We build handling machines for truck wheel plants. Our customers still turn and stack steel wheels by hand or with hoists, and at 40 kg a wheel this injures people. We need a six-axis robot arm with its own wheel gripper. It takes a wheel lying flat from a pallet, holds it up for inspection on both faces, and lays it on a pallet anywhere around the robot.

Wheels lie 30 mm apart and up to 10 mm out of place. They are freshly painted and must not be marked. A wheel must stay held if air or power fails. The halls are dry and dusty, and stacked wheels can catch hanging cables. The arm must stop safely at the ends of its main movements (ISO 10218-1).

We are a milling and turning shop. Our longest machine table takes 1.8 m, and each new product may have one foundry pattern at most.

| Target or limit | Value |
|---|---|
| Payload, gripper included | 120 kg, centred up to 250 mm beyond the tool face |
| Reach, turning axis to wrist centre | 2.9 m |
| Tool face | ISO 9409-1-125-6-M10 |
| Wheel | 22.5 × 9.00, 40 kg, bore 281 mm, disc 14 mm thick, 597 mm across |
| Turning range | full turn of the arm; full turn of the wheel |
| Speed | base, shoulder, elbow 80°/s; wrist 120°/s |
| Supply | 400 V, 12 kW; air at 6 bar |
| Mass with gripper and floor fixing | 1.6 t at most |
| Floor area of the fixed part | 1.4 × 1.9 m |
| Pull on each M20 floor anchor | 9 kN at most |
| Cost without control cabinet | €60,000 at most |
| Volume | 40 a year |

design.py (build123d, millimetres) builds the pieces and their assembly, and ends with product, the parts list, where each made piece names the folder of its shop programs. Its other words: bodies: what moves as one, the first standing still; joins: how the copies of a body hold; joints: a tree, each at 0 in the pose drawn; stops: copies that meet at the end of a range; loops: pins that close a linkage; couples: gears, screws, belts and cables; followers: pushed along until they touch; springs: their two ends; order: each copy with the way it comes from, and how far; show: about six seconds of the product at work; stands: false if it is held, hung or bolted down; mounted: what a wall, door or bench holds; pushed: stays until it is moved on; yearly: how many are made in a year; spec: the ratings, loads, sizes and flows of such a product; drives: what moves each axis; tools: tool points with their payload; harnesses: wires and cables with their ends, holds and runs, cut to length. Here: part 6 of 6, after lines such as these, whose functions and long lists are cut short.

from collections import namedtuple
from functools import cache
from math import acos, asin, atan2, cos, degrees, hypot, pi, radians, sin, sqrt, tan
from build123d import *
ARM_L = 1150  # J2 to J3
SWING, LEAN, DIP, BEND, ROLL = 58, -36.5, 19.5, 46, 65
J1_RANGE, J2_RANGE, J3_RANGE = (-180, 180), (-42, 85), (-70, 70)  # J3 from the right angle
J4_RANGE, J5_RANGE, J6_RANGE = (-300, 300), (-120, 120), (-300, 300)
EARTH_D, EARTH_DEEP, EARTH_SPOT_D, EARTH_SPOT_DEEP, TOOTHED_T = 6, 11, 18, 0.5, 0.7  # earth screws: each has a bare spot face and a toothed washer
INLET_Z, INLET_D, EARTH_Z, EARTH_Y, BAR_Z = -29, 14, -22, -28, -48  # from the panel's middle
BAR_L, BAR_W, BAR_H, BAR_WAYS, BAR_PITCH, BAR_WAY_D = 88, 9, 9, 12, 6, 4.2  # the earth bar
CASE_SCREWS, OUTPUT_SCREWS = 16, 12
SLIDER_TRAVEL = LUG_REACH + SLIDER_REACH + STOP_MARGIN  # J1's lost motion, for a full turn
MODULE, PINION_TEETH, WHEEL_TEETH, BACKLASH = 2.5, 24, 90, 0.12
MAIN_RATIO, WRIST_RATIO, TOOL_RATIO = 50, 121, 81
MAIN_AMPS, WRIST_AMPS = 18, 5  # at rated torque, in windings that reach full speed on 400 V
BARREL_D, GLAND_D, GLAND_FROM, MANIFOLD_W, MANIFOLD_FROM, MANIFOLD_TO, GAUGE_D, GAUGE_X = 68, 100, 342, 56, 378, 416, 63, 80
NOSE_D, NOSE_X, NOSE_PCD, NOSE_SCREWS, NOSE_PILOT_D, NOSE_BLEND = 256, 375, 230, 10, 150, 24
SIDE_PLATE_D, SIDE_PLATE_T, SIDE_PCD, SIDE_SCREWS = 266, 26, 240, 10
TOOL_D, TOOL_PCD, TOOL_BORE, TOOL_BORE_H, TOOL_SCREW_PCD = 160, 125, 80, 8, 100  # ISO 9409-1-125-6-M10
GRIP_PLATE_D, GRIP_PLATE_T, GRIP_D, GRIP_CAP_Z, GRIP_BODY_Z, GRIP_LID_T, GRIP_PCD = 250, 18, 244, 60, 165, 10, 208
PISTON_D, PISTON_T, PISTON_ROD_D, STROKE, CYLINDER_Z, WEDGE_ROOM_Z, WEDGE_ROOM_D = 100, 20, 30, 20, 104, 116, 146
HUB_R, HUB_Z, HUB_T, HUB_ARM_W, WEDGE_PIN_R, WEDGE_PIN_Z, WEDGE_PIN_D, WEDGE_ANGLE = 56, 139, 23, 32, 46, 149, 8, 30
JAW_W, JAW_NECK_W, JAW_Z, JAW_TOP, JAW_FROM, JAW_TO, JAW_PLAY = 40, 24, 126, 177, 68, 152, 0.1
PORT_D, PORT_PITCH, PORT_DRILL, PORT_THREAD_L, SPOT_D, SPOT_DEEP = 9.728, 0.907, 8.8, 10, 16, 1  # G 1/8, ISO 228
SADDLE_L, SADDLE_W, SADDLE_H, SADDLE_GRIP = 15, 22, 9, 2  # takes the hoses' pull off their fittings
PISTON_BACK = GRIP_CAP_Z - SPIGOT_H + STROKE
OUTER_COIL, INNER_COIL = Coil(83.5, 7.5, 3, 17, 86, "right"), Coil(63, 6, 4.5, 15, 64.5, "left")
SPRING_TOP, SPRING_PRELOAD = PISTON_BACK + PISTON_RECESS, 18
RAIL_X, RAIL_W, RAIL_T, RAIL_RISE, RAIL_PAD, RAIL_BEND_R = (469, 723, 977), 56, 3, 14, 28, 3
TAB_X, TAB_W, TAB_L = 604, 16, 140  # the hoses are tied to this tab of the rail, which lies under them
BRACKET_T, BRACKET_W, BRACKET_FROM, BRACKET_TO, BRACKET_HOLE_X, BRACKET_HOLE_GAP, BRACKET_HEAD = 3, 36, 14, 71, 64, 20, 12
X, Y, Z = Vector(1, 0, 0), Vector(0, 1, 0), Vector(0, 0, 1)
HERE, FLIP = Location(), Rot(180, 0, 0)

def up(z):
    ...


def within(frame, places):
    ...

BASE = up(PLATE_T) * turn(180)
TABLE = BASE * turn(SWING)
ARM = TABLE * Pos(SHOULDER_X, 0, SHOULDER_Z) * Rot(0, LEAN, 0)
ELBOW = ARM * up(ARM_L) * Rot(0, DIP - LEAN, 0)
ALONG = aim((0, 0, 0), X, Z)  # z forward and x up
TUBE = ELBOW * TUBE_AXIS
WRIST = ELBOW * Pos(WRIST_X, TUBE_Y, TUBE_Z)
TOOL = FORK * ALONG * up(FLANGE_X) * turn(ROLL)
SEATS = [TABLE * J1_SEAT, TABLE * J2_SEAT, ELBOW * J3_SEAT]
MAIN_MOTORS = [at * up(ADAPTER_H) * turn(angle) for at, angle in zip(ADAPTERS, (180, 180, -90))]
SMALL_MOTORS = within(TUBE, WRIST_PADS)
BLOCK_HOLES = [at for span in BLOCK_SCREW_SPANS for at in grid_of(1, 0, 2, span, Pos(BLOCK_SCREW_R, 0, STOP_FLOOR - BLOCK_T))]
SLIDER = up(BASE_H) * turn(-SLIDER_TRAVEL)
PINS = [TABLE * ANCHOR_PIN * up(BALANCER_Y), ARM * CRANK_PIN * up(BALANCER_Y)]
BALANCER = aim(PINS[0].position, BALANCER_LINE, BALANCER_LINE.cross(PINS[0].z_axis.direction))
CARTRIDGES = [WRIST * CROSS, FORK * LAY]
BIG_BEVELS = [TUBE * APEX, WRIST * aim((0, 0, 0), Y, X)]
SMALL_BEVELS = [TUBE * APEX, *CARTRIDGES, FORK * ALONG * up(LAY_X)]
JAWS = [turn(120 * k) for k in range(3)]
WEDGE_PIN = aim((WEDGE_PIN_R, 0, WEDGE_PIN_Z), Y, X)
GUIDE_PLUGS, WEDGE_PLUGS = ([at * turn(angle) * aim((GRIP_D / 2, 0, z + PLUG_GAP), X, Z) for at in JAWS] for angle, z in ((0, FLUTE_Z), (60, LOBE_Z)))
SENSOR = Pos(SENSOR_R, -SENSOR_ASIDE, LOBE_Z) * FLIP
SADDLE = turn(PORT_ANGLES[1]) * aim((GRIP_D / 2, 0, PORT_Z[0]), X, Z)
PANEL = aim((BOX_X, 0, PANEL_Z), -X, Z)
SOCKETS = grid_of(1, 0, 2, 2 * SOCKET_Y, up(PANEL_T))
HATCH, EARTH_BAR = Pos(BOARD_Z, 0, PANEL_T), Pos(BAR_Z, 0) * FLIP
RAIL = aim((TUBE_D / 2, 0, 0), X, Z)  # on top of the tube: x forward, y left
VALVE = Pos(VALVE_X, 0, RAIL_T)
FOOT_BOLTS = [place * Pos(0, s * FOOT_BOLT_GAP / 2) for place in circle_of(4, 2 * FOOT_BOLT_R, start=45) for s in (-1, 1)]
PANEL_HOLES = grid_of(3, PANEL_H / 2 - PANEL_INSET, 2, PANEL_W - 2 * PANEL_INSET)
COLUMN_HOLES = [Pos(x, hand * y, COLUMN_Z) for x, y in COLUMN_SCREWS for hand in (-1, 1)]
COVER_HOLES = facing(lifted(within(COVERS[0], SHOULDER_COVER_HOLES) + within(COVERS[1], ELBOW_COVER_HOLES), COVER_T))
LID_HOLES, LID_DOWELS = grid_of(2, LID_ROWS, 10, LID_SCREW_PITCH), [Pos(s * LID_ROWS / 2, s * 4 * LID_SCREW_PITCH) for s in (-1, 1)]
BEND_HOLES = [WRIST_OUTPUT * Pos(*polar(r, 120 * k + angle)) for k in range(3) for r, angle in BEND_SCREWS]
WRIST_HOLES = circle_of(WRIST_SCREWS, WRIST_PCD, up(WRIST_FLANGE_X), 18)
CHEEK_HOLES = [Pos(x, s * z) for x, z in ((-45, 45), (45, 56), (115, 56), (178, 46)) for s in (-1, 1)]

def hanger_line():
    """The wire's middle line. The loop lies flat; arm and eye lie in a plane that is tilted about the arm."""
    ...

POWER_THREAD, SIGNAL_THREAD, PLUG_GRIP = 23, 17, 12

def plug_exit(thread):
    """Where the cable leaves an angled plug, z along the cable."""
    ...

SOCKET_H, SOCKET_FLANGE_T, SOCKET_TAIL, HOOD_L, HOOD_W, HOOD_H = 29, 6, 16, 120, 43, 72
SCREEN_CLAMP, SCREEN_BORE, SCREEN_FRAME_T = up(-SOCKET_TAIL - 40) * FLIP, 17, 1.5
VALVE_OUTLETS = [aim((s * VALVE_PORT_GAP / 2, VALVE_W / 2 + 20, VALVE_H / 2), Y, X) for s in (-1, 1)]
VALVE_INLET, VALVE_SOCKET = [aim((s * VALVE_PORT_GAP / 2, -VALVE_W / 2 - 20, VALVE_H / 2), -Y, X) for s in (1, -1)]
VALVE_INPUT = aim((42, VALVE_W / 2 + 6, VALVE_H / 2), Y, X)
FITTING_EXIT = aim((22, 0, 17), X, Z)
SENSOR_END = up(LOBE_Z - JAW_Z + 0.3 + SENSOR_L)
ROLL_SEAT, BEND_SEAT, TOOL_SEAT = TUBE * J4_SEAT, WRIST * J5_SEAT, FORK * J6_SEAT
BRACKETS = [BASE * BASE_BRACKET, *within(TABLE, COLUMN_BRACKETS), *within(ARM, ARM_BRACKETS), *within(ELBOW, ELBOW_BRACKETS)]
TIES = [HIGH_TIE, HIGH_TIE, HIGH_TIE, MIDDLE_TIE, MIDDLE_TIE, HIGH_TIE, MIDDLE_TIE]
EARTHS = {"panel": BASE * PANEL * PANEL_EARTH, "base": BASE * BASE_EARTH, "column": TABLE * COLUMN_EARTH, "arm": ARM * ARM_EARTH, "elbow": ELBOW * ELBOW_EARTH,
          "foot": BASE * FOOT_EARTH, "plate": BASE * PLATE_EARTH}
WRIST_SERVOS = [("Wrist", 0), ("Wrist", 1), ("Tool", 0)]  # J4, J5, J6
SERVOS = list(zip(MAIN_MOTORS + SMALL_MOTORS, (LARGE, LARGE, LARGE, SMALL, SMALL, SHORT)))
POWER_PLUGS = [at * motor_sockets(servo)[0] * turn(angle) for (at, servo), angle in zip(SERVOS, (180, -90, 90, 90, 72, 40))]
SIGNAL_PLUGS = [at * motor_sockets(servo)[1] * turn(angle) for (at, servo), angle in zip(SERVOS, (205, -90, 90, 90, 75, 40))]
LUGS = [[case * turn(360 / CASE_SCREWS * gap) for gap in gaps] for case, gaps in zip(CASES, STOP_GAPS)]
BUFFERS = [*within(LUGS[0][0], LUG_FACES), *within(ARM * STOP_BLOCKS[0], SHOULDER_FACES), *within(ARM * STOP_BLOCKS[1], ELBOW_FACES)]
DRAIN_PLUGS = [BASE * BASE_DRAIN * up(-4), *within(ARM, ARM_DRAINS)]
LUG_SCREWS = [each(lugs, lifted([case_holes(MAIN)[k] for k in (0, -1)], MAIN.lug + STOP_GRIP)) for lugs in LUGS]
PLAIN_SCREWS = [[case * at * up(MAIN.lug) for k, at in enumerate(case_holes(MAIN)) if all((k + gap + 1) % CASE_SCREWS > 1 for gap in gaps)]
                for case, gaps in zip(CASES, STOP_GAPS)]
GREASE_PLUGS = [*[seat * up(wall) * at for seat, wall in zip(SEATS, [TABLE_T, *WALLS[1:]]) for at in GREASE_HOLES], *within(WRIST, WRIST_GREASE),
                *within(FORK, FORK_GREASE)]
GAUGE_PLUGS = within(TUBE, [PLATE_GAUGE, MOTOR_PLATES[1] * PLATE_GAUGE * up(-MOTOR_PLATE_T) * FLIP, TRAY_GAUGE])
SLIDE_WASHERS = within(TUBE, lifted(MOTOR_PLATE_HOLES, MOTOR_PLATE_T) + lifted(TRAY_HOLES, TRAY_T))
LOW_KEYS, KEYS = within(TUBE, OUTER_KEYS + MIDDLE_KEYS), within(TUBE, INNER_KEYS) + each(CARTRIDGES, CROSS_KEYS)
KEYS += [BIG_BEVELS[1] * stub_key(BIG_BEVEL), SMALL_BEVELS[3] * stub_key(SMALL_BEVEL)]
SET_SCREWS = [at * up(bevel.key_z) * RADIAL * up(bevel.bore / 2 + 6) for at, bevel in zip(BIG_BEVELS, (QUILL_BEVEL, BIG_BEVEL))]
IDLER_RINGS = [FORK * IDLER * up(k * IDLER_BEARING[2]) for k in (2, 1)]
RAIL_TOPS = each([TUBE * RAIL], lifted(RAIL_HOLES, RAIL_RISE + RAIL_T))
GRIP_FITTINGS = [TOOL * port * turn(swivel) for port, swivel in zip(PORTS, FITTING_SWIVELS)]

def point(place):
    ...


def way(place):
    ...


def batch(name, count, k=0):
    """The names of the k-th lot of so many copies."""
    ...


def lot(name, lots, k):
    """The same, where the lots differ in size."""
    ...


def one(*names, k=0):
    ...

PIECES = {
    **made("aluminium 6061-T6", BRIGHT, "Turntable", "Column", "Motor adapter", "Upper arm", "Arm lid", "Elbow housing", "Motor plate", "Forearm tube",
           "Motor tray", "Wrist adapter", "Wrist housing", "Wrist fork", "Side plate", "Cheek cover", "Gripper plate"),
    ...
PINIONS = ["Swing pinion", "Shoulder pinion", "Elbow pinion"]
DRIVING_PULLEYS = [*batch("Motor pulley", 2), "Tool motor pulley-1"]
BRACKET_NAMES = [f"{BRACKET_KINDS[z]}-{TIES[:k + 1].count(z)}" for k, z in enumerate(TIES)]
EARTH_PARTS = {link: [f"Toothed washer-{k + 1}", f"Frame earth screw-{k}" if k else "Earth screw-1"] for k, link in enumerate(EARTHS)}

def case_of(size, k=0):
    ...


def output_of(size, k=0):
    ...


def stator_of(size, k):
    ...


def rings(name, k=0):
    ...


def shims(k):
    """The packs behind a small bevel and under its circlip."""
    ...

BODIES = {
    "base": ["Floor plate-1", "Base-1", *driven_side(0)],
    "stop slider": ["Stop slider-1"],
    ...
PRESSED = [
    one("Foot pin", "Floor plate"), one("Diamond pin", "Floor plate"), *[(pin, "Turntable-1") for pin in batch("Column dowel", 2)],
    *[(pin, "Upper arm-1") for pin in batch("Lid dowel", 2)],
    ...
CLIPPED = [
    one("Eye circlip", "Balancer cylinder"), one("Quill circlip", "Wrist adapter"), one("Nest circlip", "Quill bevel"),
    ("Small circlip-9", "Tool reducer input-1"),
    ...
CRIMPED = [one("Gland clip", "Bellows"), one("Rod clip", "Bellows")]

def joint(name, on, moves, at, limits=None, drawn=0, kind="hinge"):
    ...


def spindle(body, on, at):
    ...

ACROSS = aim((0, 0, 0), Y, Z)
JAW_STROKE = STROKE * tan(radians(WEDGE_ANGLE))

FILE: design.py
JOINTS = [
    joint("J1", "base", "turntable", SEATS[0], J1_RANGE, SWING),
    joint("J1 stop", "base", "stop slider", BASE * SLIDER, (0, 2 * SLIDER_TRAVEL)),
    joint("J2", "turntable", "upper arm", SEATS[1] * FLIP, J2_RANGE, LEAN),
    joint("J3", "upper arm", "forearm", SEATS[2] * FLIP, J3_RANGE, DIP - LEAN),
    # J4 and J6 have the bare robot's range. With the gripper's hoses on, the controller keeps each to a half turn either way.
    joint("J4", "forearm", "wrist", ROLL_SEAT * FLIP, J4_RANGE),
    joint("J5", "wrist", "fork", WRIST * ACROSS, J5_RANGE, BEND),
    joint("J6", "fork", "gripper", TOOL, J6_RANGE, ROLL),
    joint("grip", "gripper", "piston", TOOL * up(PISTON_BACK), (-STROKE, 0), kind="slide"),  # without a wheel it goes 3 further
    *[joint(f"jaw {k + 1}", "gripper", f"jaw {k + 1}", TOOL * at * Pos(JAW_FROM, 0, JAW_Z) * ALONG, kind="slide") for k, at in enumerate(JAWS)],
    joint("balancer swing", "turntable", "balancer cylinder", PINS[0]),
    joint("balancer stroke", "balancer cylinder", "balancer rod", BALANCER * up(MANIFOLD_FROM), kind="slide"),
    *[spindle(f"J{k + 1} centre gear", on, SEATS[k]) for k, on in enumerate(("turntable", "turntable", "forearm"))],
    *[spindle(f"J{k + 1} rotor", "turntable" if k < 2 else "forearm", at) for k, (at, _) in enumerate(SERVOS)],
    spindle("outer shaft", "forearm", ROLL_SEAT), spindle("middle shaft", "wrist", BIG_BEVELS[0]), spindle("J5 input", "wrist", BIG_BEVELS[1]),
    spindle("idler", "fork", IDLER_RINGS[0]),
    *[spindle(body, on, at) for body, on, at in zip(("inner shaft", "cross shaft", "lay shaft", "J6 input"), ("wrist", "wrist", "fork", "fork"), SMALL_BEVELS)],
]
LOOPS = [
    {"between": ["balancer rod", "upper arm"], "at": point(PINS[1]), "axis": way(PINS[1])},
    *[{"between": [f"jaw {k + 1}", "piston"], "type": "slot", "at": point(TOOL * at * WEDGE_PIN), "axis": way(TOOL * at * WEDGE_PIN),
       "along": way(TOOL * at * Rot(0, -WEDGE_ANGLE, 0))} for k, at in enumerate(JAWS)],
]


def couple(follows, drive, between, **how):
    return {"follows": follows, "drive": drive, "between": between, **how}


COUPLES = [
    *[couple(f"J{k + 1} centre gear", f"J{k + 1}", one("Centre gear", "Main reducer output", k=k), ratio=MAIN_RATIO, unit=True) for k in range(3)],
    *[couple(f"J{k + 1} rotor", f"J{k + 1} centre gear", [f"{PINIONS[k]}-1", f"Centre gear-{k + 1}"], ratio=-WHEEL_TEETH / PINION_TEETH) for k in range(3)],
    couple("outer shaft", "J4", one("Roll reducer input", "Roll reducer output"), ratio=WRIST_RATIO, unit=True),
    couple("J4 rotor", "outer shaft", one("Motor pulley", "Outer pulley"), belt="Long belt-1"),
    couple("J5 input", "J5", one("Bend reducer input", "Bend reducer output"), ratio=WRIST_RATIO, unit=True),
    couple("middle shaft", "J5 input", one("Quill bevel", "Big bevel"), ratio=-1),
    # The shafts are coaxial: J4 also turns the J5 and J6 rotors
    couple("J5 rotor", "middle shaft", ["Motor pulley-2", "Middle pulley-1"], belt="Long belt-2"),
    couple("J6 input", "J6", one("Tool reducer input", "Tool reducer output"), ratio=TOOL_RATIO, unit=True),
    couple("lay shaft", "J6 input", batch("Small bevel", 2, 1), ratio=-1),
    couple("cross shaft", "lay shaft", ["Inner pulley-2", "Inner pulley-3"], belt="Cheek belt-1"),
    couple("inner shaft", "cross shaft", batch("Small bevel", 2), ratio=-1),
    couple("J6 rotor", "inner shaft", one("Tool motor pulley", "Inner pulley"), belt="Short belt-1"),
]


def drive(axis, size, k, rated, peak, speed, **more):
    return {"joint": axis, "by": one(f"{size} motor housing", f"{size} motor rotor", k=k), "rated": rated, "peak": peak, "speed": speed, "brake": True, **more}


# Main axes: 35 Nm x 187.5 x 0.75. J4 and J5: 6 Nm x 32/22 x 121 x 0.8, J6: 4.2 Nm x 40/28 x 81 x 0.8. Peaks are the reducers' limits, 2.5 x rated.
# At full reach with 120 kg, J2 bears 9100 Nm; the balancer's 26.5 kN on a lever of 204 take 5400 of them. J3 bears 3850 Nm.
# With the load's centre 255 beyond the flange, J4 bears 645 Nm and J5 685. Piston: 100 across, at 6 bar, and the springs.
DRIVES = [
    drive("J1", "Main", 0, 4900, 12000, 96), drive("J2", "Main", 1, 4900, 12000, 90), drive("J3", "Main", 2, 4900, 12000, 96),
    drive("J4", "Wrist", 0, 800, 2000, 140), drive("J5", "Wrist", 1, 800, 2000, 140, **{"with": "J4"}),
    drive("J6", "Tool", 0, 380, 1000, 200, **{"with": "J5"}),
    {"joint": "grip", "by": one("Gripper body", "Piston"), "rated": 4700, "peak": 5400, "speed": 70},
]


# ---------------------------------------------------------------- order of assembly
def put(names, place=None, travel=None, **how):
    """A step whose pieces come from the +z of the place."""
    step = {"put": [names] if isinstance(names, str) else names, **how}
    return {**step, "from": way(place), "travel": travel} if travel else step


def led(names, *moves):
    """A step with several straight moves, each along the z of a place, from the seat outward."""
    return put(names, path=[[round(v * travel, 4) for v in way(place)] for place, travel in moves])


def group(name, *steps):
    return {"group": name, "steps": list(steps)}


def fit_bracket(k):
    return [put(BRACKET_NAMES[k], BRACKETS[k], 200), put(batch("Bracket screw", 2, k), BRACKETS[k], 200)]


def fit_earth(link):
    return [put(name, EARTHS[link], 200) for name in EARTH_PARTS[link]]


def fit_buffers(k):
    return [put(one(name, k=i), BUFFERS[i], 130) for i in (2 * k, 2 * k + 1) for name in ("Buffer pin", "Stop buffer")]


def fit_main_reducer(k):
    seat, out, name = SEATS[k], SEATS[k] * FLIP, f"J{k + 1} reducer"
    return [put(one("Duct seal", k=k), out, 150), put(rings("Centre", k), out, 150),
            group(name, put(case_of("Main", k) + output_of("Main", k) + one("Centre gear", k=k)),
                  group(f"J{k + 1} duct", put(one("Cable duct", k=k)), put(one("Duct O-ring", k=k), seat, 160)), put(f"@J{k + 1} duct", out, 180),
                  put(batch("Duct screw", 4, k), out, 30),
                  put(one("Output dowel", k=k), out, 30), put(one("Main case O-ring", k=k), seat, 100)),
            put(f"@{name}", out, 200), put(lot("Main case screw", PLAIN_SCREWS, k), out, 150), put(lot("Stop lug", LUGS, k) if k else "@J1 stop", out, 150),
            put(lot("Lug screw", LUG_SCREWS, k), out, 150), put(batch("Grease plug", 2, k), seat, 30)]


def fit_main_motor(k):
    at, name = MAIN_MOTORS[k], f"J{k + 1} motor"
    return [put(one("Motor O-ring", k=k), at, 250), put(one("Motor adapter", k=k), at, 250), put(batch("Adapter screw", 6, k), at, 250),
            put(one("Motor O-ring", k=k + 3), at, 250),
            group(name, put(stator_of("Main", k) + one("Main motor rotor", k=k)),
                  group(f"J{k + 1} pinion", put(one(PINIONS[k])), put(rings("Pinion", k), at, 220)), put(f"@J{k + 1} pinion", at * FLIP, 100),
                  put(one(f"{PINIONS[k]} screw"), at * FLIP, 200)),
            put(f"@{name}", at, 400), put(batch("Main motor screw", 4, k), at, 350)]


def fit_wrist_motor(k, plate, washers, screws):
    """The motor goes on its plate at the bench. The two are hooked into the belt, and drawn outward until the gauge shows its tension."""
    at, name, (size, copy) = SMALL_MOTORS[k], f"J{k + 4} motor", WRIST_SERVOS[k]
    return [group(name, put(stator_of(size, copy) + one(f"{size} motor rotor", k=copy)),
                  *[put(piece, at * FLIP, 80) for piece in (*one("Pulley spacer", k=k), DRIVING_PULLEYS[k], *one("End washer", "Pulley screw", k=k))],
                  put(plate, at * FLIP, 80), put(batch("Wrist motor screw", 4, k), at, 300), put(one("Gauge plug", k=k), GAUGE_PLUGS[k], 300)),
            put(f"@{name}", at, 600), put(washers, at, 600), put(screws, at, 600)]


def fit_hub(key, seat, hub, clip, place):
    return [led(key, (seat, 6), (place, 600)), put(hub, place, 600), put(clip, place, 600)]


def fit_bevel(k, key, clip, place):
    """Shims are moved from one of its packs to the other until the mesh is right, so the circlip always fits."""
    behind, toe = (put(name, place, 600) for name in shims(k))
    *hub, ring_on = fit_hub(f"Key-{key + 1}", KEYS[key], f"Small bevel-{k + 1}", clip, place)
    return [behind, *hub, toe, ring_on]


def fit_cartridge(k):
    at, name = CARTRIDGES[k], f"cartridge {k + 1}"
    return [group(name, put(one("Bearing cartridge", k=k)), *([] if k else [put(rings("Cheek"), at * FLIP, 60)]),
                  put(one("Cartridge O-ring", k=k), at * FLIP, 40), put(rings("Cross", 2 * k), at * FLIP, 30), put(one("Cross shaft", k=k), at, 100),
                  put(rings("Cross", 2 * k + 1), at, 50),
                  *fit_bevel(k + 1, 2 * k + 2, f"Small circlip-{2 * k + 5}", at * FLIP)),
            put(f"@{name}", at, 150), put(batch("Cartridge screw", 6, k), at, 80)]


def fit_jaw(k):
    across, name = TOOL * JAWS[k] * WEDGE_PIN, f"jaw {k + 1}"
    return [group(name, put(one("Jaw", k=k)), put(one("Wedge slipper", k=k), across, 30)), put(f"@{name}", TOOL * JAWS[k] * ALONG, 40),
            put(one("Wedge pin", k=k), across, 50)]


def fit_finger(k):
    outward = TOOL * JAWS[k] * ALONG
    return [put(one("Finger", k=k), TOOL, 30), put(batch("Finger screw", 2, k), TOOL, 130), put(one("Finger pad", k=k), outward, 30),
            put(batch("Pad screw", 4, k), outward, 40)]


def wrist_reducer(size):
    return put(case_of(size) + output_of(size) + one(f"{size} reducer input"))


JAWS_DRAWN_IN = {**{name: [-STROKE * v for v in way(TOOL)] for name in BODIES["piston"]},
                 **{name: [-JAW_STROKE * v for v in way(TOOL * at * ALONG)] for k, at in enumerate(JAWS) for name in BODIES[f"jaw {k + 1}"]}}
LEFT, RIGHT, FORWARD, BACK, OUTSIDE = TABLE * ACROSS, TABLE * ACROSS * FLIP, TUBE, TUBE * FLIP, BASE * PANEL
ORDER = [
    put("Floor plate-1"), put(one("Foot pin", "Diamond pin"), BASE, 40),
    group("carousel", put("Turntable-1"), put(batch("Column dowel", 2), BASE, 30), put("Column O-ring-1", BASE, 30), put("Column-1", BASE, 150),
          put(batch("Column washer", len(COLUMN_HOLES)), BASE, 450), put(batch("Column screw", len(COLUMN_HOLES)), BASE, 550),
          group("J1 stop", put("Stop lug-1"), *fit_buffers(0)), *fit_main_reducer(0),
          group("foot", put("Base-1"), put(one("Stop slider", "Drain O-ring"), BASE, 30), put("Drain plug-1", DRAIN_PLUGS[0], 150),
                put(batch("Jack screw", 2), BASE, 200), *fit_earth("foot")),
          put("@foot", FLIP, 100), put(batch("Base screw", OUTPUT_SCREWS), FLIP, 250), *fit_bracket(0), *fit_earth("base"),
          put("Cable guide-1", FLIP, 200), put(batch("Guide screw", 2), FLIP, 200)),
    put("@carousel", BASE, 100), *[led(f"Foot washer-{k + 1}", (at, 30), (at * ALONG, 900)) for k, at in enumerate(within(BASE, FOOT_BOLTS))],
    *[led(f"Foot bolt-{k + 1}", (at, 60), (at * ALONG, 900)) for k, at in enumerate(within(BASE, FOOT_BOLTS))], *fit_earth("plate"),
    *fit_bracket(1), *fit_bracket(2), *fit_earth("column"),
    *fit_main_reducer(1), *fit_main_motor(0), *fit_main_motor(1), put("Anchor pin-1", LEFT, 150), put("Draw bolt-1", RIGHT, 600),
    group("upper arm", put("Upper arm-1"), put("Crank pin-1", LEFT, 200), put("Pin retainer-2", RIGHT, 60), put(batch("Retainer screw", 2, 1), RIGHT, 60),
          put(one("Shoulder stop", "Elbow stop"), RIGHT, 60), put(batch("Stop screw", 2 * len(BLOCK_HOLES)), RIGHT, 80), *fit_buffers(1), *fit_buffers(2),
          put(batch("Drain O-ring", 3)[1:], RIGHT, 40), put(batch("Drain plug", 3)[1:], LEFT, 150),
          put("Slot blind-1", RIGHT, 200), put(batch("Blind screw", 4), RIGHT, 200),
          put("Passage cover-1", RIGHT, 40), put(batch("Passage screw", 2), RIGHT, 40),
          *fit_bracket(3), *fit_bracket(4), *fit_earth("arm")),
    put("@upper arm", LEFT, 200), put(batch("Hub washer", OUTPUT_SCREWS), LEFT, 250), put(batch("Hub screw", OUTPUT_SCREWS), LEFT, 250),
    group("balancer", put(one("Balancer cylinder", "Balancer rod", "Bellows", "Gland clip", "Rod clip", "Pressure gauge") + batch("Accumulator", 2)),
          put(rings("Eye"), RIGHT, 80), put("Eye circlip-1", RIGHT, 80), put(rings("Eye", 1), LEFT, 80)),
    put("@balancer", LEFT, 200), put(one("Anchor cap", "Pin retainer"), LEFT, 60), put(batch("Anchor cap screw", 2) + batch("Retainer screw", 2), LEFT, 60),
    put("Eye cap-1", LEFT, 60), put(batch("Eye cap screw", 6), LEFT, 60),
    group("elbow", put("Elbow housing-1"), *fit_main_reducer(2), *fit_bracket(5), *fit_bracket(6), *fit_earth("elbow"), *fit_main_motor(2)),
    put("@elbow", RIGHT, 100), put(batch("Hub washer", OUTPUT_SCREWS, 1), LEFT, 250), put(batch("Hub screw", OUTPUT_SCREWS, 1), LEFT, 250),
    group("outer shaft", put("Outer shaft-1"), put("Big needle bearing-1", BACK, 30), put("Outer circlip-2", BACK, 60), put(rings("Shaft"), BACK, 60),
          put("Low key-2", LOW_KEYS[1], 20)),
    put("@outer shaft", FORWARD, 120), put("Bearing keeper-1", FORWARD, 750), put(batch("Keeper screw", 4), FORWARD, 750),
    *fit_hub("Low key-1", LOW_KEYS[0], "Outer pulley-1", "Outer circlip-1", BACK),
    put("Wrist dowel-1", FORWARD, 30), put("Forearm tube-1", FORWARD, 700), put(batch("Tube screw", NOSE_SCREWS), FORWARD, 80),
    group("J4 reducer", wrist_reducer("Roll"), put("Wrist case O-ring-1", BACK, 80), put("Clock dowel-1", FORWARD, 20)),
    put("@J4 reducer", FORWARD, 100), put(batch("Wrist case screw", CASE_SCREWS), FORWARD, 80),
    group("quill", put("Wrist adapter-1"), put("Quill seal-1", FORWARD, 40), put("Quill O-ring-1", FORWARD, 50), put("Wrist dowel-2", FORWARD, 200)),
    put("@quill", FORWARD, 30), put(batch("Roll screw", OUTPUT_SCREWS), FORWARD, 220),
    group("middle shaft", put("Middle shaft-1"),
          group("steady", put("Steady bush-1"), put("Steady O-ring-1", BACK, 20), put("Steady O-ring-2", FORWARD, 20)), put("@steady", BACK, 560),
          put("Small needle bearing-1", BACK, 30), put("Inner seal-1", FORWARD, 10), put("Middle circlip-3", FORWARD, 50), put(rings("Quill"), FORWARD, 50)),
    put("@middle shaft", FORWARD, 1100), put("Quill circlip-1", FORWARD, 40), put("Big shim-1", FORWARD, 40),
    led("Low key-4", (LOW_KEYS[3], 6), (FORWARD, 40)), put("Quill bevel-1", FORWARD, 40), put("Set screw-1", SET_SCREWS[0], 120),
    put("Middle circlip-2", BACK, 600), *fit_hub("Low key-3", LOW_KEYS[2], "Middle pulley-1", "Middle circlip-1", BACK),
    group("inner shaft", put("Inner shaft-1"), put("Small circlip-3", FORWARD, 50), put(rings("Nest"), FORWARD, 50)),
    put("@inner shaft", FORWARD, 1150), put("Nest circlip-1", FORWARD, 40), *fit_bevel(0, 1, "Small circlip-4", FORWARD),
    put("Small circlip-2", BACK, 600), *fit_hub("Key-1", KEYS[0], "Inner pulley-1", "Small circlip-1", BACK),
    # The endless belts are hung over the shafts' pulleys
    put("Long belt-1", in_place="wound"), put("Long belt-2", in_place="wound"),
    *[step for k in range(2) for step in fit_wrist_motor(k, one("Motor plate", k=k), batch("Slide washer", 3, k), batch("Motor plate screw", 3, k))],
    put("Short belt-1", in_place="wound"), *fit_wrist_motor(2, "Motor tray-1", batch("Slide washer", len(SLIDE_WASHERS))[-4:], batch("Tray screw", 4)),
    put("Wrist housing-1", FORWARD, 250),
    *[led(f"Wrist screw-{k + 1}", (at, 46), (at * ALONG, 100), (at, 300)) for k, at in enumerate(within(WRIST * ALONG, WRIST_HOLES))],
    *[put(one("Grease plug", k=k), GREASE_PLUGS[k], 40) for k in (6, 7)],
    group("fork", put("Wrist fork-1"), *[put(one("Grease plug", k=k), GREASE_PLUGS[k], 260) for k in (8, 9)], *fit_cartridge(1),
          group("J6 reducer", wrist_reducer("Tool"), put("Tool case O-ring-1", TOOL_SEAT, 80), *fit_bevel(3, 7, "Small circlip-9", TOOL_SEAT),
                put("Clock dowel-2", TOOL, 20)),
          put("@J6 reducer", TOOL, 100), put(batch("Wrist case screw", CASE_SCREWS, 2), TOOL, 80), put("Tool flange-1", TOOL, 30),
          put(batch("Flange screw", OUTPUT_SCREWS), TOOL, 50)),
    put("@fork", TOOL, 300),
    group("J5 reducer", wrist_reducer("Bend"), put("Wrist case O-ring-2", RIGHT, 80), put("Big shim-2", RIGHT, 40), put("Key-7", KEYS[6], 20),
          put("Big bevel-1", RIGHT, 40), put("Set screw-2", SET_SCREWS[1], 30)),
    put("@J5 reducer", LEFT, 180), put(batch("Wrist case screw", CASE_SCREWS, 1), LEFT, 120), put(batch("Wrist dowel", 2, 1), LEFT, 30),
    put("Side plate-1", LEFT, 60),
    put(batch("Bend screw", len(BEND_HOLES)), LEFT, 100), put(batch("Side plate screw", SIDE_SCREWS), LEFT, 60),
    *fit_cartridge(0), *fit_hub("Key-4", KEYS[3], "Inner pulley-2", "Small circlip-6", RIGHT),
    *fit_hub("Key-6", KEYS[5], "Inner pulley-3", "Small circlip-8", RIGHT),
    put("Cheek belt-1", in_place="wound"),  # an endless belt: it slides on together with its two pulleys
    group("idler", put("Belt eccentric-1"), put(rings("Idler"), LEFT, 30), put(rings("Idler", 1), LEFT, 30)),
    put("@idler", RIGHT, 40), put("Idler screw-1", RIGHT, 50), put("Cheek cover-1", RIGHT, 30), put(batch("Cheek screw", len(CHEEK_HOLES)), RIGHT, 30),
    group("gripper", put("Gripper body-1"), put("Rod seal-1", TOOL * FLIP, 80),
          group("piston", put("Piston-1"), put("Piston seal-1", TOOL * FLIP, 30)), put("@piston", TOOL * FLIP, 120),
          group("wedge", put("Wedge hub-1"), *[step for k in range(3) for step in fit_jaw(k)]),
          put("@wedge", TOOL, 60), put(batch("Wedge set screw", 3), TOOL, 30), put("Wedge screw-1", TOOL, 60), put("Gripper lid-1", TOOL, 30),
          put(batch("Gripper lid screw", 12), TOOL, 40),
          *[step for k in range(3) for step in fit_finger(k)], put(one("Gripper spring", "Inner spring", "Cylinder O-ring"), TOOL * FLIP, 40),
          put("Gripper dowel-2", TOOL * FLIP, 40), put("Gripper cap-1", TOOL * FLIP, 60), put(batch("Cylinder screw", 6), TOOL * FLIP, 80),
          put("Jaw sensor-1", TOOL * FLIP, 120), *[put(one("Gripper plug", k=k), TOOL * at, 60) for k, at in enumerate(GUIDE_PLUGS + WEDGE_PLUGS)],
          *[put(one("Air fitting", k=k), at, 30) for k, at in enumerate(GRIP_FITTINGS)]),
    put("Tool dowel-1", TOOL, 30), put("Gripper plate-1", TOOL, 30), put(batch("Gripper screw", 6), TOOL, 50), put("Gripper dowel-1", TOOL, 30),
    put("@gripper", TOOL, 30), put(batch("Gripper bolt", 6), TOOL, 300), put("Tie saddle-1", TOOL * SADDLE, 30),
    put("Saddle screw-1", TOOL * SADDLE, 30),
    put(batch("Rail spacer", 3), TUBE * RAIL, 60), put("Valve rail-1", TUBE * RAIL, 60), put("Hose hanger-1", TUBE * RAIL, 160),
    put("Hanger washer-1", TUBE * RAIL, 60), put(batch("Rail screw", 2) + one("Hanger screw"), TUBE * RAIL, 60),
    put("Valve-1", TUBE * RAIL, 60), put(batch("Valve screw", 2), TUBE * RAIL, 60),
    *[led(one(name, k=k), (at, 15), (RIGHT, 700)) if k == 0 else put(one(name, k=k), at, 30)
      for name, plugs in (("Power plug", POWER_PLUGS), ("Encoder plug", SIGNAL_PLUGS)) for k, at in enumerate(plugs)],
    group("panel", put("Connector panel-1"), put(one("Base socket", "Cable hood", "Hood gland"), OUTSIDE, 40),
          put(one("Base socket", "Cable hood", "Hood gland", k=1) + one("Screen clamp"), OUTSIDE, 80), put(batch("Socket screw", 8), OUTSIDE, 150),
          put("Air inlet-1", OUTSIDE * FLIP, 40), put("Inlet nut-1", OUTSIDE, 150), *fit_earth("panel"),
          put("Earth bar-1", OUTSIDE * FLIP, 80), put(batch("Bar screw", 2), OUTSIDE * FLIP, 80),
          group("hatch", put("Battery hatch-1"), put(batch("Board pillar", 4), OUTSIDE * FLIP, 40), put("Battery board-1", OUTSIDE * FLIP, 30),
                put(batch("Board screw", 4), OUTSIDE * FLIP, 30)),
          put("@hatch", OUTSIDE, 150), put(batch("Hatch screw", 4), OUTSIDE, 150)),
    put("@panel", OUTSIDE, 80), put(batch("Panel screw", len(PANEL_HOLES)), OUTSIDE, 40),
    led("Arm lid-1", (RIGHT, 2), (ARM * ALONG, 1800)),
    *[led(batch(name, len(holes)), (RIGHT, 36), (ARM * ALONG, 450), (LEFT, 600))
      for name, holes in (("Lid dowel", LID_DOWELS), ("Lid screw", LID_HOLES))],
    put(one("Shoulder cover", "Elbow cover"), LEFT, 40), put(batch("Cover screw", len(COVER_HOLES)), LEFT, 30),
    put("Wheel-1", TOOL, 60, aside=JAWS_DRAWN_IN),
]

# ---------------------------------------------------------------- wiring
# The cabinet and the cell's fence are left out. The cabinet takes 400 V three-phase, 20 A, behind a 25 A breaker, and fuses each 24 V output.
# Its two-channel stop circuit, with the fence's door in it, opens the drives' contactor and drops the brakes.
# The harness is free for 712 through J1, and 530 of that lie on the axis: it twists 253 degrees a metre either way, or 340 if that stretch takes all.
# J2 and J3 ask less. So no cable is over 5 across, each is rated for 360, and the motors' leads are single fine-stranded wires, loose in the sleeve.
# Each encoder's screen is held in its plug's shell and in the screen clamp, and its drain wire goes on to the drive by a contact of its own.
# The power socket's leading PE feeds the earth bar. From there each motor, the panel, the base and each link with a 400 V lead has its own wire.
# The controller moves the arm only while the jaw sensor shows a gripped wheel, or none, and the pressure switch 5 bar.
# Rail           Source                          Load                                   Way
# 400 V, 18 A    drives 1 to 3 (45 A peak)       J1 to J3 motors                        power socket (40 A contacts), wires of 4 mm2, M23 plug
# 400 V, 5 A     drives 4 to 6 (13 A peak)       J4 to J6 motors                        power socket, wires of 1 mm2, M23 plug
# 24 V, 4.5 A    each drive's brake output       six brakes of 1 A or 0.5 A             a twisted pair with each motor's leads
# 5 V, 0.9 A     each drive's RS-485 input       six encoders                           signal socket, screened pairs, M17 plug
# 3.6 V, 0.6 mA  battery board J1 to J6          the encoders' turn counters            a pair in each encoder cable
# 24 V, 0.13 A   two outputs of the controller   the valve's two coils                  signal socket, 6 x 0.14 mm2, M12 plug
# 24 V, 0.05 A   the controller's input card     pressure switch and jaw sensor         the same cable; from the valve 3 x 0.14 mm2, M8 plug
# Air, 6 bar     the works' line                 valve, and both sides of the piston    8 mm hoses
def end(on, by, at, **more):
    return {"on": on, "by": by, "at": point(at), "out": way(at), **more}


def tie(k, bundle_d, along=HERE):
    at = BRACKETS[k] * Pos(BRACKET_FROM - bundle_d / 2 - 0.5, 0, TIES[k]) * along
    return {"tie": BRACKET_NAMES[k], "at": point(at), "along": way(at)}


def breakout(frame, at, along):
    place = frame * Location(Plane(at, z_dir=along))
    return {"at": point(place), "along": way(place)}


def past(frame, *points):
    return [point(frame * Pos(at)) for at in points]


def motor_leads(k):
    """In the M23 plug, pin 3 is the leading earth contact."""
    size, amps, brake = (4, MAIN_AMPS, 1) if k < 3 else (1, WRIST_AMPS, 0.5)
    leads = [("U", 1, size, "black", amps), ("V", 2, size, "brown", amps), ("W", 6, size, "grey", amps),
             ("BRAKE+", 4, 0.5, "red", brake), ("BRAKE-", 5, 0.5, "blue", brake)]
    return [*[[f"{net}{k + 1}", f"power.{5 * k + contact}", f"motor {k + 1}.{pin}", f"{area} mm2 {colour} {ROBOT_WIRE}", load]
              for contact, (net, pin, area, colour, load) in enumerate(leads, 1)],
            earth_wire(BAR_WAYS - k, f"motor {k + 1}.3", size)]


def earth_wire(bar_way, to, size=4):
    return ["PE", f"bar.{bar_way}", to, f"{size} mm2 green-yellow {ROBOT_WIRE}"]


def encoder_cable(k):
    cores = [(f"5V_{k + 1}", "red", 0.15), (f"0V_{k + 1}", "blue", 0.15), (f"SD+{k + 1}", "green", 0.02), (f"SD-{k + 1}", "yellow", 0.02),
             (f"BAT+{k + 1}", "pink", 0.001), (f"BAT-{k + 1}", "grey", 0.001), (f"SCREEN{k + 1}", "bare drain", 0)]
    return {"kind": "6x0.14 screened twisted-pair torsion robot cable", "d": 5, "from": "signal", "to": f"encoder {k + 1}",
            "cores": [[net, str(7 * k + pin), str(pin), colour, load] for pin, (net, colour, load) in enumerate(cores, 1)]}


def battery_pair(k):
    """It joins an encoder's third pair in the signal socket's contacts, where the cabinet also reads the cell."""
    return [[f"{net}{k + 1}", f"cell {k + 1}.{pin}", f"signal.{7 * k + 4 + pin}", f"0.25 mm2 {colour}", 0.001]
            for pin, (net, colour) in enumerate((("VBAT>BAT+", "pink"), ("GND>BAT-", "grey")), 1)]


def sleeved(*runs):
    return [{"via": run, "cover": "braid"} for run in runs]


def earth_lug(link, **more):
    return end(EARTH_PARTS[link][1], f"ring M{EARTH_D}", EARTHS[link] * up(TOOTHED_T) * ALONG, row=way(EARTHS[link]), **more)


ROBOT_WIRE, EARTHED = "PTFE flex 600 V", ("panel", "base", "column", "arm", "elbow")
BEHIND_PANEL, ON_VALVE = BASE * PANEL * FLIP, TUBE * RAIL * VALVE
MOTOR_HOUSINGS = batch("Main motor housing", 3) + batch("Wrist motor housing", 2) + one("Tool motor housing")
ON_BENCH = "Hatch screw-1"  # the panel's ends are made before it goes on the base
PANEL_OPEN = "Encoder plug-6"  # what is fastened in the base is reached through the window, before the panel shuts it
HANGER_EYE = RAIL_TOPS[2] * Pos(hanger_line().edges().filter_by(GeomType.CIRCLE).sort_by(SortBy.RADIUS)[-1].arc_center)
HARNESSES = [
    {"name": "Arm", "after": "@panel",  # built on the panel, and drawn in through the base's window
     "ends": {**{name: end("Connector panel-1", f"heavy-duty {contacts}", BASE * PANEL * at * FLIP * up(SOCKET_TAIL), drawn=f"Base socket-{k + 1}",
                           keyed="coding pins")
                 for k, (name, contacts, at) in enumerate(zip(("power", "signal"), (33, 48), SOCKETS))},
              **{f"{name} {k + 1}": end(MOTOR_HOUSINGS[k], by, at * plug_exit(thread), drawn=f"{piece}-{k + 1}",
                                        fitted_in_place=True, keyed="by length")
                 for name, piece, by, thread, plugs in (("motor", "Power plug", "M23 6", POWER_THREAD, POWER_PLUGS),
                                                        ("encoder", "Encoder plug", "M17 8", SIGNAL_THREAD, SIGNAL_PLUGS))
                 for k, at in enumerate(plugs)},
              **{f"cell {k + 1}": {"board": "Battery board-1", "ref": f"J{k + 1}", "keyed": "all alike", "after": ON_BENCH} for k in range(6)},
              "bar": end("Earth bar-1", "ferrule", BASE * PANEL * EARTH_BAR * up(BAR_H), row=way(BASE * ACROSS), pitch=BAR_PITCH, after=ON_BENCH),
              "panel earth": earth_lug("panel", after=ON_BENCH), "base earth": earth_lug("base", after=PANEL_OPEN),
              **{f"{link} earth": earth_lug(link) for link in EARTHED[2:]},
              "air in": end("Air inlet-1", "fitting", BEHIND_PANEL * Pos(INLET_Z, 0, 16), after=ON_BENCH),
              "valve air": end("Valve-1", "fitting", ON_VALVE * VALVE_INLET),
              "valve coils": end("Valve-1", "M12 8", ON_VALVE * VALVE_SOCKET)},
     "holds": {"screens": {"by": "Screen clamp-1", **breakout(BASE * PANEL * SOCKETS[1] * SCREEN_CLAMP, (0, 0, 0), Z), "after": ON_BENCH},
               "base": {**tie(0, 27, ACROSS), "after": PANEL_OPEN},
               "ledge": tie(1, 27), "shoulder": tie(2, 22), "arm low": tie(3, 22, ACROSS), "arm high": tie(4, 22, ACROSS), "elbow": tie(5, 22),
               "elbow front": tie(6, 12, ACROSS), "board": breakout(BASE, (-205, 0, 92), X), "arch": breakout(TABLE, (90, -200, 700), (1, -1, 0)),
               "fan": breakout(ELBOW, (0, -180, 20), (0, -1, 0.6))},
     "runs": [["signal", 40, "screens"], ["air in", 230, *past(BASE, (-215, 45, 25)), "base"], *[[f"cell {k + 1}", 85, "board"] for k in range(6)],
              {"via": ["board", 195, *past(BASE, (-165, -5, 95), (-160, 45, 100), (-200, 64, 92)), "screens"], "cover": "ties"},  # slack to draw the hatch out
              ["panel earth", 250, *past(BASE, (-265, -10, 68)), "base"], ["base earth", 235, *past(BASE, (-190, -75, 95), (-195, -25, 40)), "base"],
              ["ledge", 245, *past(TABLE, (25, -25, 665), (45, -50, 620), (25, -60, 555)), "column earth"],
              ["arm low", 180, "arm earth"], ["elbow", 240, *past(ELBOW, (45, -125, -5), (75, -70, -30), (85, -5, -40)), "elbow earth"],
              *sleeved(["power", 250, *past(BASE, (-205, -85, 40)), "base"], ["bar", 225, *past(BASE, (-215, -50, 20)), "base"],
                       ["screens", 180, *past(BASE, (-190, 65, 45)), "base"],
                       ["base", 712, *past(BASE, (-22, 0, 48), (0, 0, 122), (0, 0, 300), (0, 0, 480)), "ledge"],
                       ["ledge", 320, *past(TABLE, (0, 35, 680), (25, 80, 635), (36, 42, 590)), "motor 1"],
                       ["ledge", 280, *past(TABLE, (0, -75, 710)), "arch"], ["arch", 345, *past(TABLE, (240, -290, 610)), "motor 2"],
                       ["arch", 460, *past(TABLE, (250, -265, 700), (385, -240, 635)), "shoulder"],
                       ["shoulder", 720, *past(ARM, (0, 0, 0), (0, 170, 0), (0, 255, 55), (0, 262, 175)), "arm low"], ["arm low", 495, "arm high"],
                       ["arm high", 670, *past(ARM * up(ARM_L), (0, 262, -175), (0, 260, -55), (0, 175, 0), (0, 40, 0)), "elbow"],
                       ["elbow", 100, "fan"], ["fan", 245, *past(ELBOW, (0, -240, 120)), "motor 3"],
                       ["fan", 625, *past(ELBOW, (60, -260, 200), (125, -255, 420)), "motor 4"],
                       ["fan", 720, *past(ELBOW, (40, -262, 220), (84, -225, 440), (92, -127, 515)), "motor 5"],
                       ["fan", 260, *past(ELBOW, (20, -235, 90)), "motor 6"]),
              ["ledge", 180, *past(TABLE, (-18, 45, 705)), "encoder 1"], ["arch", 445, *past(TABLE, (260, -370, 570)), "encoder 2"],
              ["fan", 275, *past(ELBOW, (-10, -300, 100)), "encoder 3"],
              ["fan", 585, *past(ELBOW, (5, -235, 80), (20, -250, 200), (48, -225, 430)), "encoder 4"],
              ["fan", 705, *past(ELBOW, (-8, -235, 80), (0, -255, 220), (10, -215, 440), (16, -127, 505)), "encoder 5"],
              ["fan", 250, *past(ELBOW, (-30, -215, 130)), "encoder 6"],
              ["elbow", 295, *past(ELBOW, (60, -170, -20), (150, -170, -10)), "elbow front"],
              ["elbow front", 720, *past(ELBOW, (220, -220, 220), (520, -240, 380)), "valve air"],
              ["elbow front", 660, *past(ELBOW, (220, -210, 230), (500, -230, 385)), "valve coils"]],
     "wires": [earth_wire(1, "power.PE", 6), *[earth_wire(k, f"{link} earth.1") for k, link in enumerate(EARTHED, 2)],
               *[wire for wires in (motor_leads, battery_pair) for k in range(6) for wire in wires(k)]],
     "cables": [*[encoder_cable(k) for k in range(6)],
                {"kind": "6x0.14 torsion robot cable", "d": 4.5, "from": "signal", "to": "valve coils",
                 "cores": [["24V", "43", "1", "white", 0.05], ["RELEASE", "44", "2", "brown", 0.13], ["0V", "45", "3", "green", 0.18],
                           ["GRIP", "46", "4", "yellow", 0.13], ["AIR_OK", "47", "5", "grey", 0.01], ["JAW", "48", "6", "pink", 0.02]]},
                {"kind": "black PU hose", "d": 8, "from": "air in", "to": "valve air"}]},
    {"name": "Floor bond", "after": EARTH_PARTS["plate"][1], "ends": {link: earth_lug(link) for link in ("foot", "plate")},
     "runs": [["foot", 215, *past(BASE, (-212, -295, 40)), "plate"]], "wires": [["PE", "foot.1", "plate.1", "10 mm2 green-yellow"]]},
    {"name": "Gripper", "after": "Valve screw-1",
     "ends": {**{f"outlet {k + 1}": end("Valve-1", "fitting", ON_VALVE * at) for k, at in enumerate(VALVE_OUTLETS)},
              **{f"port {k + 1}": end(f"Air fitting-{k + 1}", "fitting", at * FITTING_EXIT) for k, at in enumerate(GRIP_FITTINGS)},
              "input": end("Valve-1", "M8 4", ON_VALVE * VALVE_INPUT), "sensor": end("Jaw sensor-1", "lead", TOOL * SENSOR * SENSOR_END)},
     "holds": {"tab": {"tie": "Valve rail-1", "at": point(TUBE * RAIL * Pos(TAB_X, TAB_L - 12, RAIL_T + 8.5)), "along": way(LEFT)},
               "saddle": {"tie": "Tie saddle-1", "at": point(TOOL * SADDLE * up(SADDLE_H + 8.5)), "along": way(TOOL * SADDLE * ALONG)}},
     "runs": [["outlet 1", 93, "tab"], ["outlet 2", 91, "tab"], ["input", 86, "tab"],
              {"via": ["tab", 2185, *past(ELBOW, (570, 190, 350), (490, 250, 170), (680, 260, 10), (880, 220, 30), (1010, 120, 230)), point(HANGER_EYE),
                       *past(ELBOW, (1125, 70, 390), (1230, 5, 460), (1400, -60, 480), (1570, -70, 340)), "saddle"], "cover": "ties"},
              ["saddle", 104, "port 1"], ["saddle", 36, "port 2"], ["saddle", 255, *past(TOOL, (75, -140, 90), (140, -60, 60)), "sensor"]],
     "cables": [*[{"kind": "black PU hose", "d": 8, "from": f"outlet {k}", "to": f"port {k}"} for k in (1, 2)],
                {"kind": "3x0.14 torsion robot cable", "d": 3.5, "from": "input", "to": "sensor",
                 "cores": [["24V", "1", "1", "brown", 0.03], ["0V", "3", "2", "blue", 0.03], ["JAW", "4", "3", "black", 0.02]]}]},
]

# ---------------------------------------------------------------- the product
def pose(swing, lean, dip, tool_dip, roll=0, spin=0):
    """Joint values for a swing, and for the angles of upper arm, forearm and tool."""
    return {"J1": swing - SWING, "J2": lean - LEAN, "J3": dip - lean - DIP + LEAN, "J4": roll, "J5": tool_dip - dip - BEND, "J6": spin}

product = {
    "name": "Six-axis wheel handling robot",
    "yearly": 40,
    "pieces": PIECES,
    "bodies": BODIES,
    "joins": [[*pair, how] for how, pairs in (("press", PRESSED), ("snap", CLIPPED), ("crimp", CRIMPED)) for pair in pairs],
    "joints": JOINTS,
    "loops": LOOPS,
    "couples": COUPLES,
    "followers": [{"joint": "J1 stop", "between": ["Stop slider-1", *batch("Stop buffer", 2)], "pushed": True}],
    "stops": [{"joint": "grip", "at": -STROKE, "between": one("Piston", "Gripper cap")}, {"joint": "grip", "at": 0, "between": one("Finger pad", "Wheel")},
              *[{"joint": "J1 stop", "at": at, "between": one("Stop slider", "Base")} for at in (0, 2 * SLIDER_TRAVEL)]],
    "springs": [{"copy": copy, "from": ["gripper", point(TOOL * up(coil.seat_z))], "to": ["piston", point(TOOL * up(SPRING_TOP))]}
                for copy, coil in (("Gripper spring-1", OUTER_COIL), ("Inner spring-1", INNER_COIL))],
    "drives": DRIVES,
    "tools": [{"on": "Tool flange-1", "at": point(TOOL), "payload_kg": 120}],
    "harnesses": HARNESSES,
    "order": ORDER,
    "show": [
        {"move": pose(95, -20, -5, 30, roll=70, spin=-120), "seconds": 1.5},
        {"move": pose(0, 5, 15, 90, spin=60), "seconds": 1.5},
        {"move": pose(0, 28, 35, 90, spin=60), "seconds": 1},
        {"move": {"grip": -STROKE}, "seconds": 0.5},
        {"move": {"grip": 0}, "seconds": 0.5},
        {"move": pose(SWING, LEAN, DIP, DIP + BEND), "seconds": 2},
    ],
    "stands": False,
    "mounted": ["Floor plate-1"],
    "spec": {"grams": 1296000, "volts": 400, "watts": 12000, "mates": [["Tool flange-1", f"PCD {TOOL_PCD}"]],
             "flows": [{"of": "air", "bar": 6, "in": point(at * up(-10)), "out": point(at * up(20 + SPOT_DEEP - GRIP_D / 2)), "bore": 5} for at in GRIP_FITTINGS]},
}
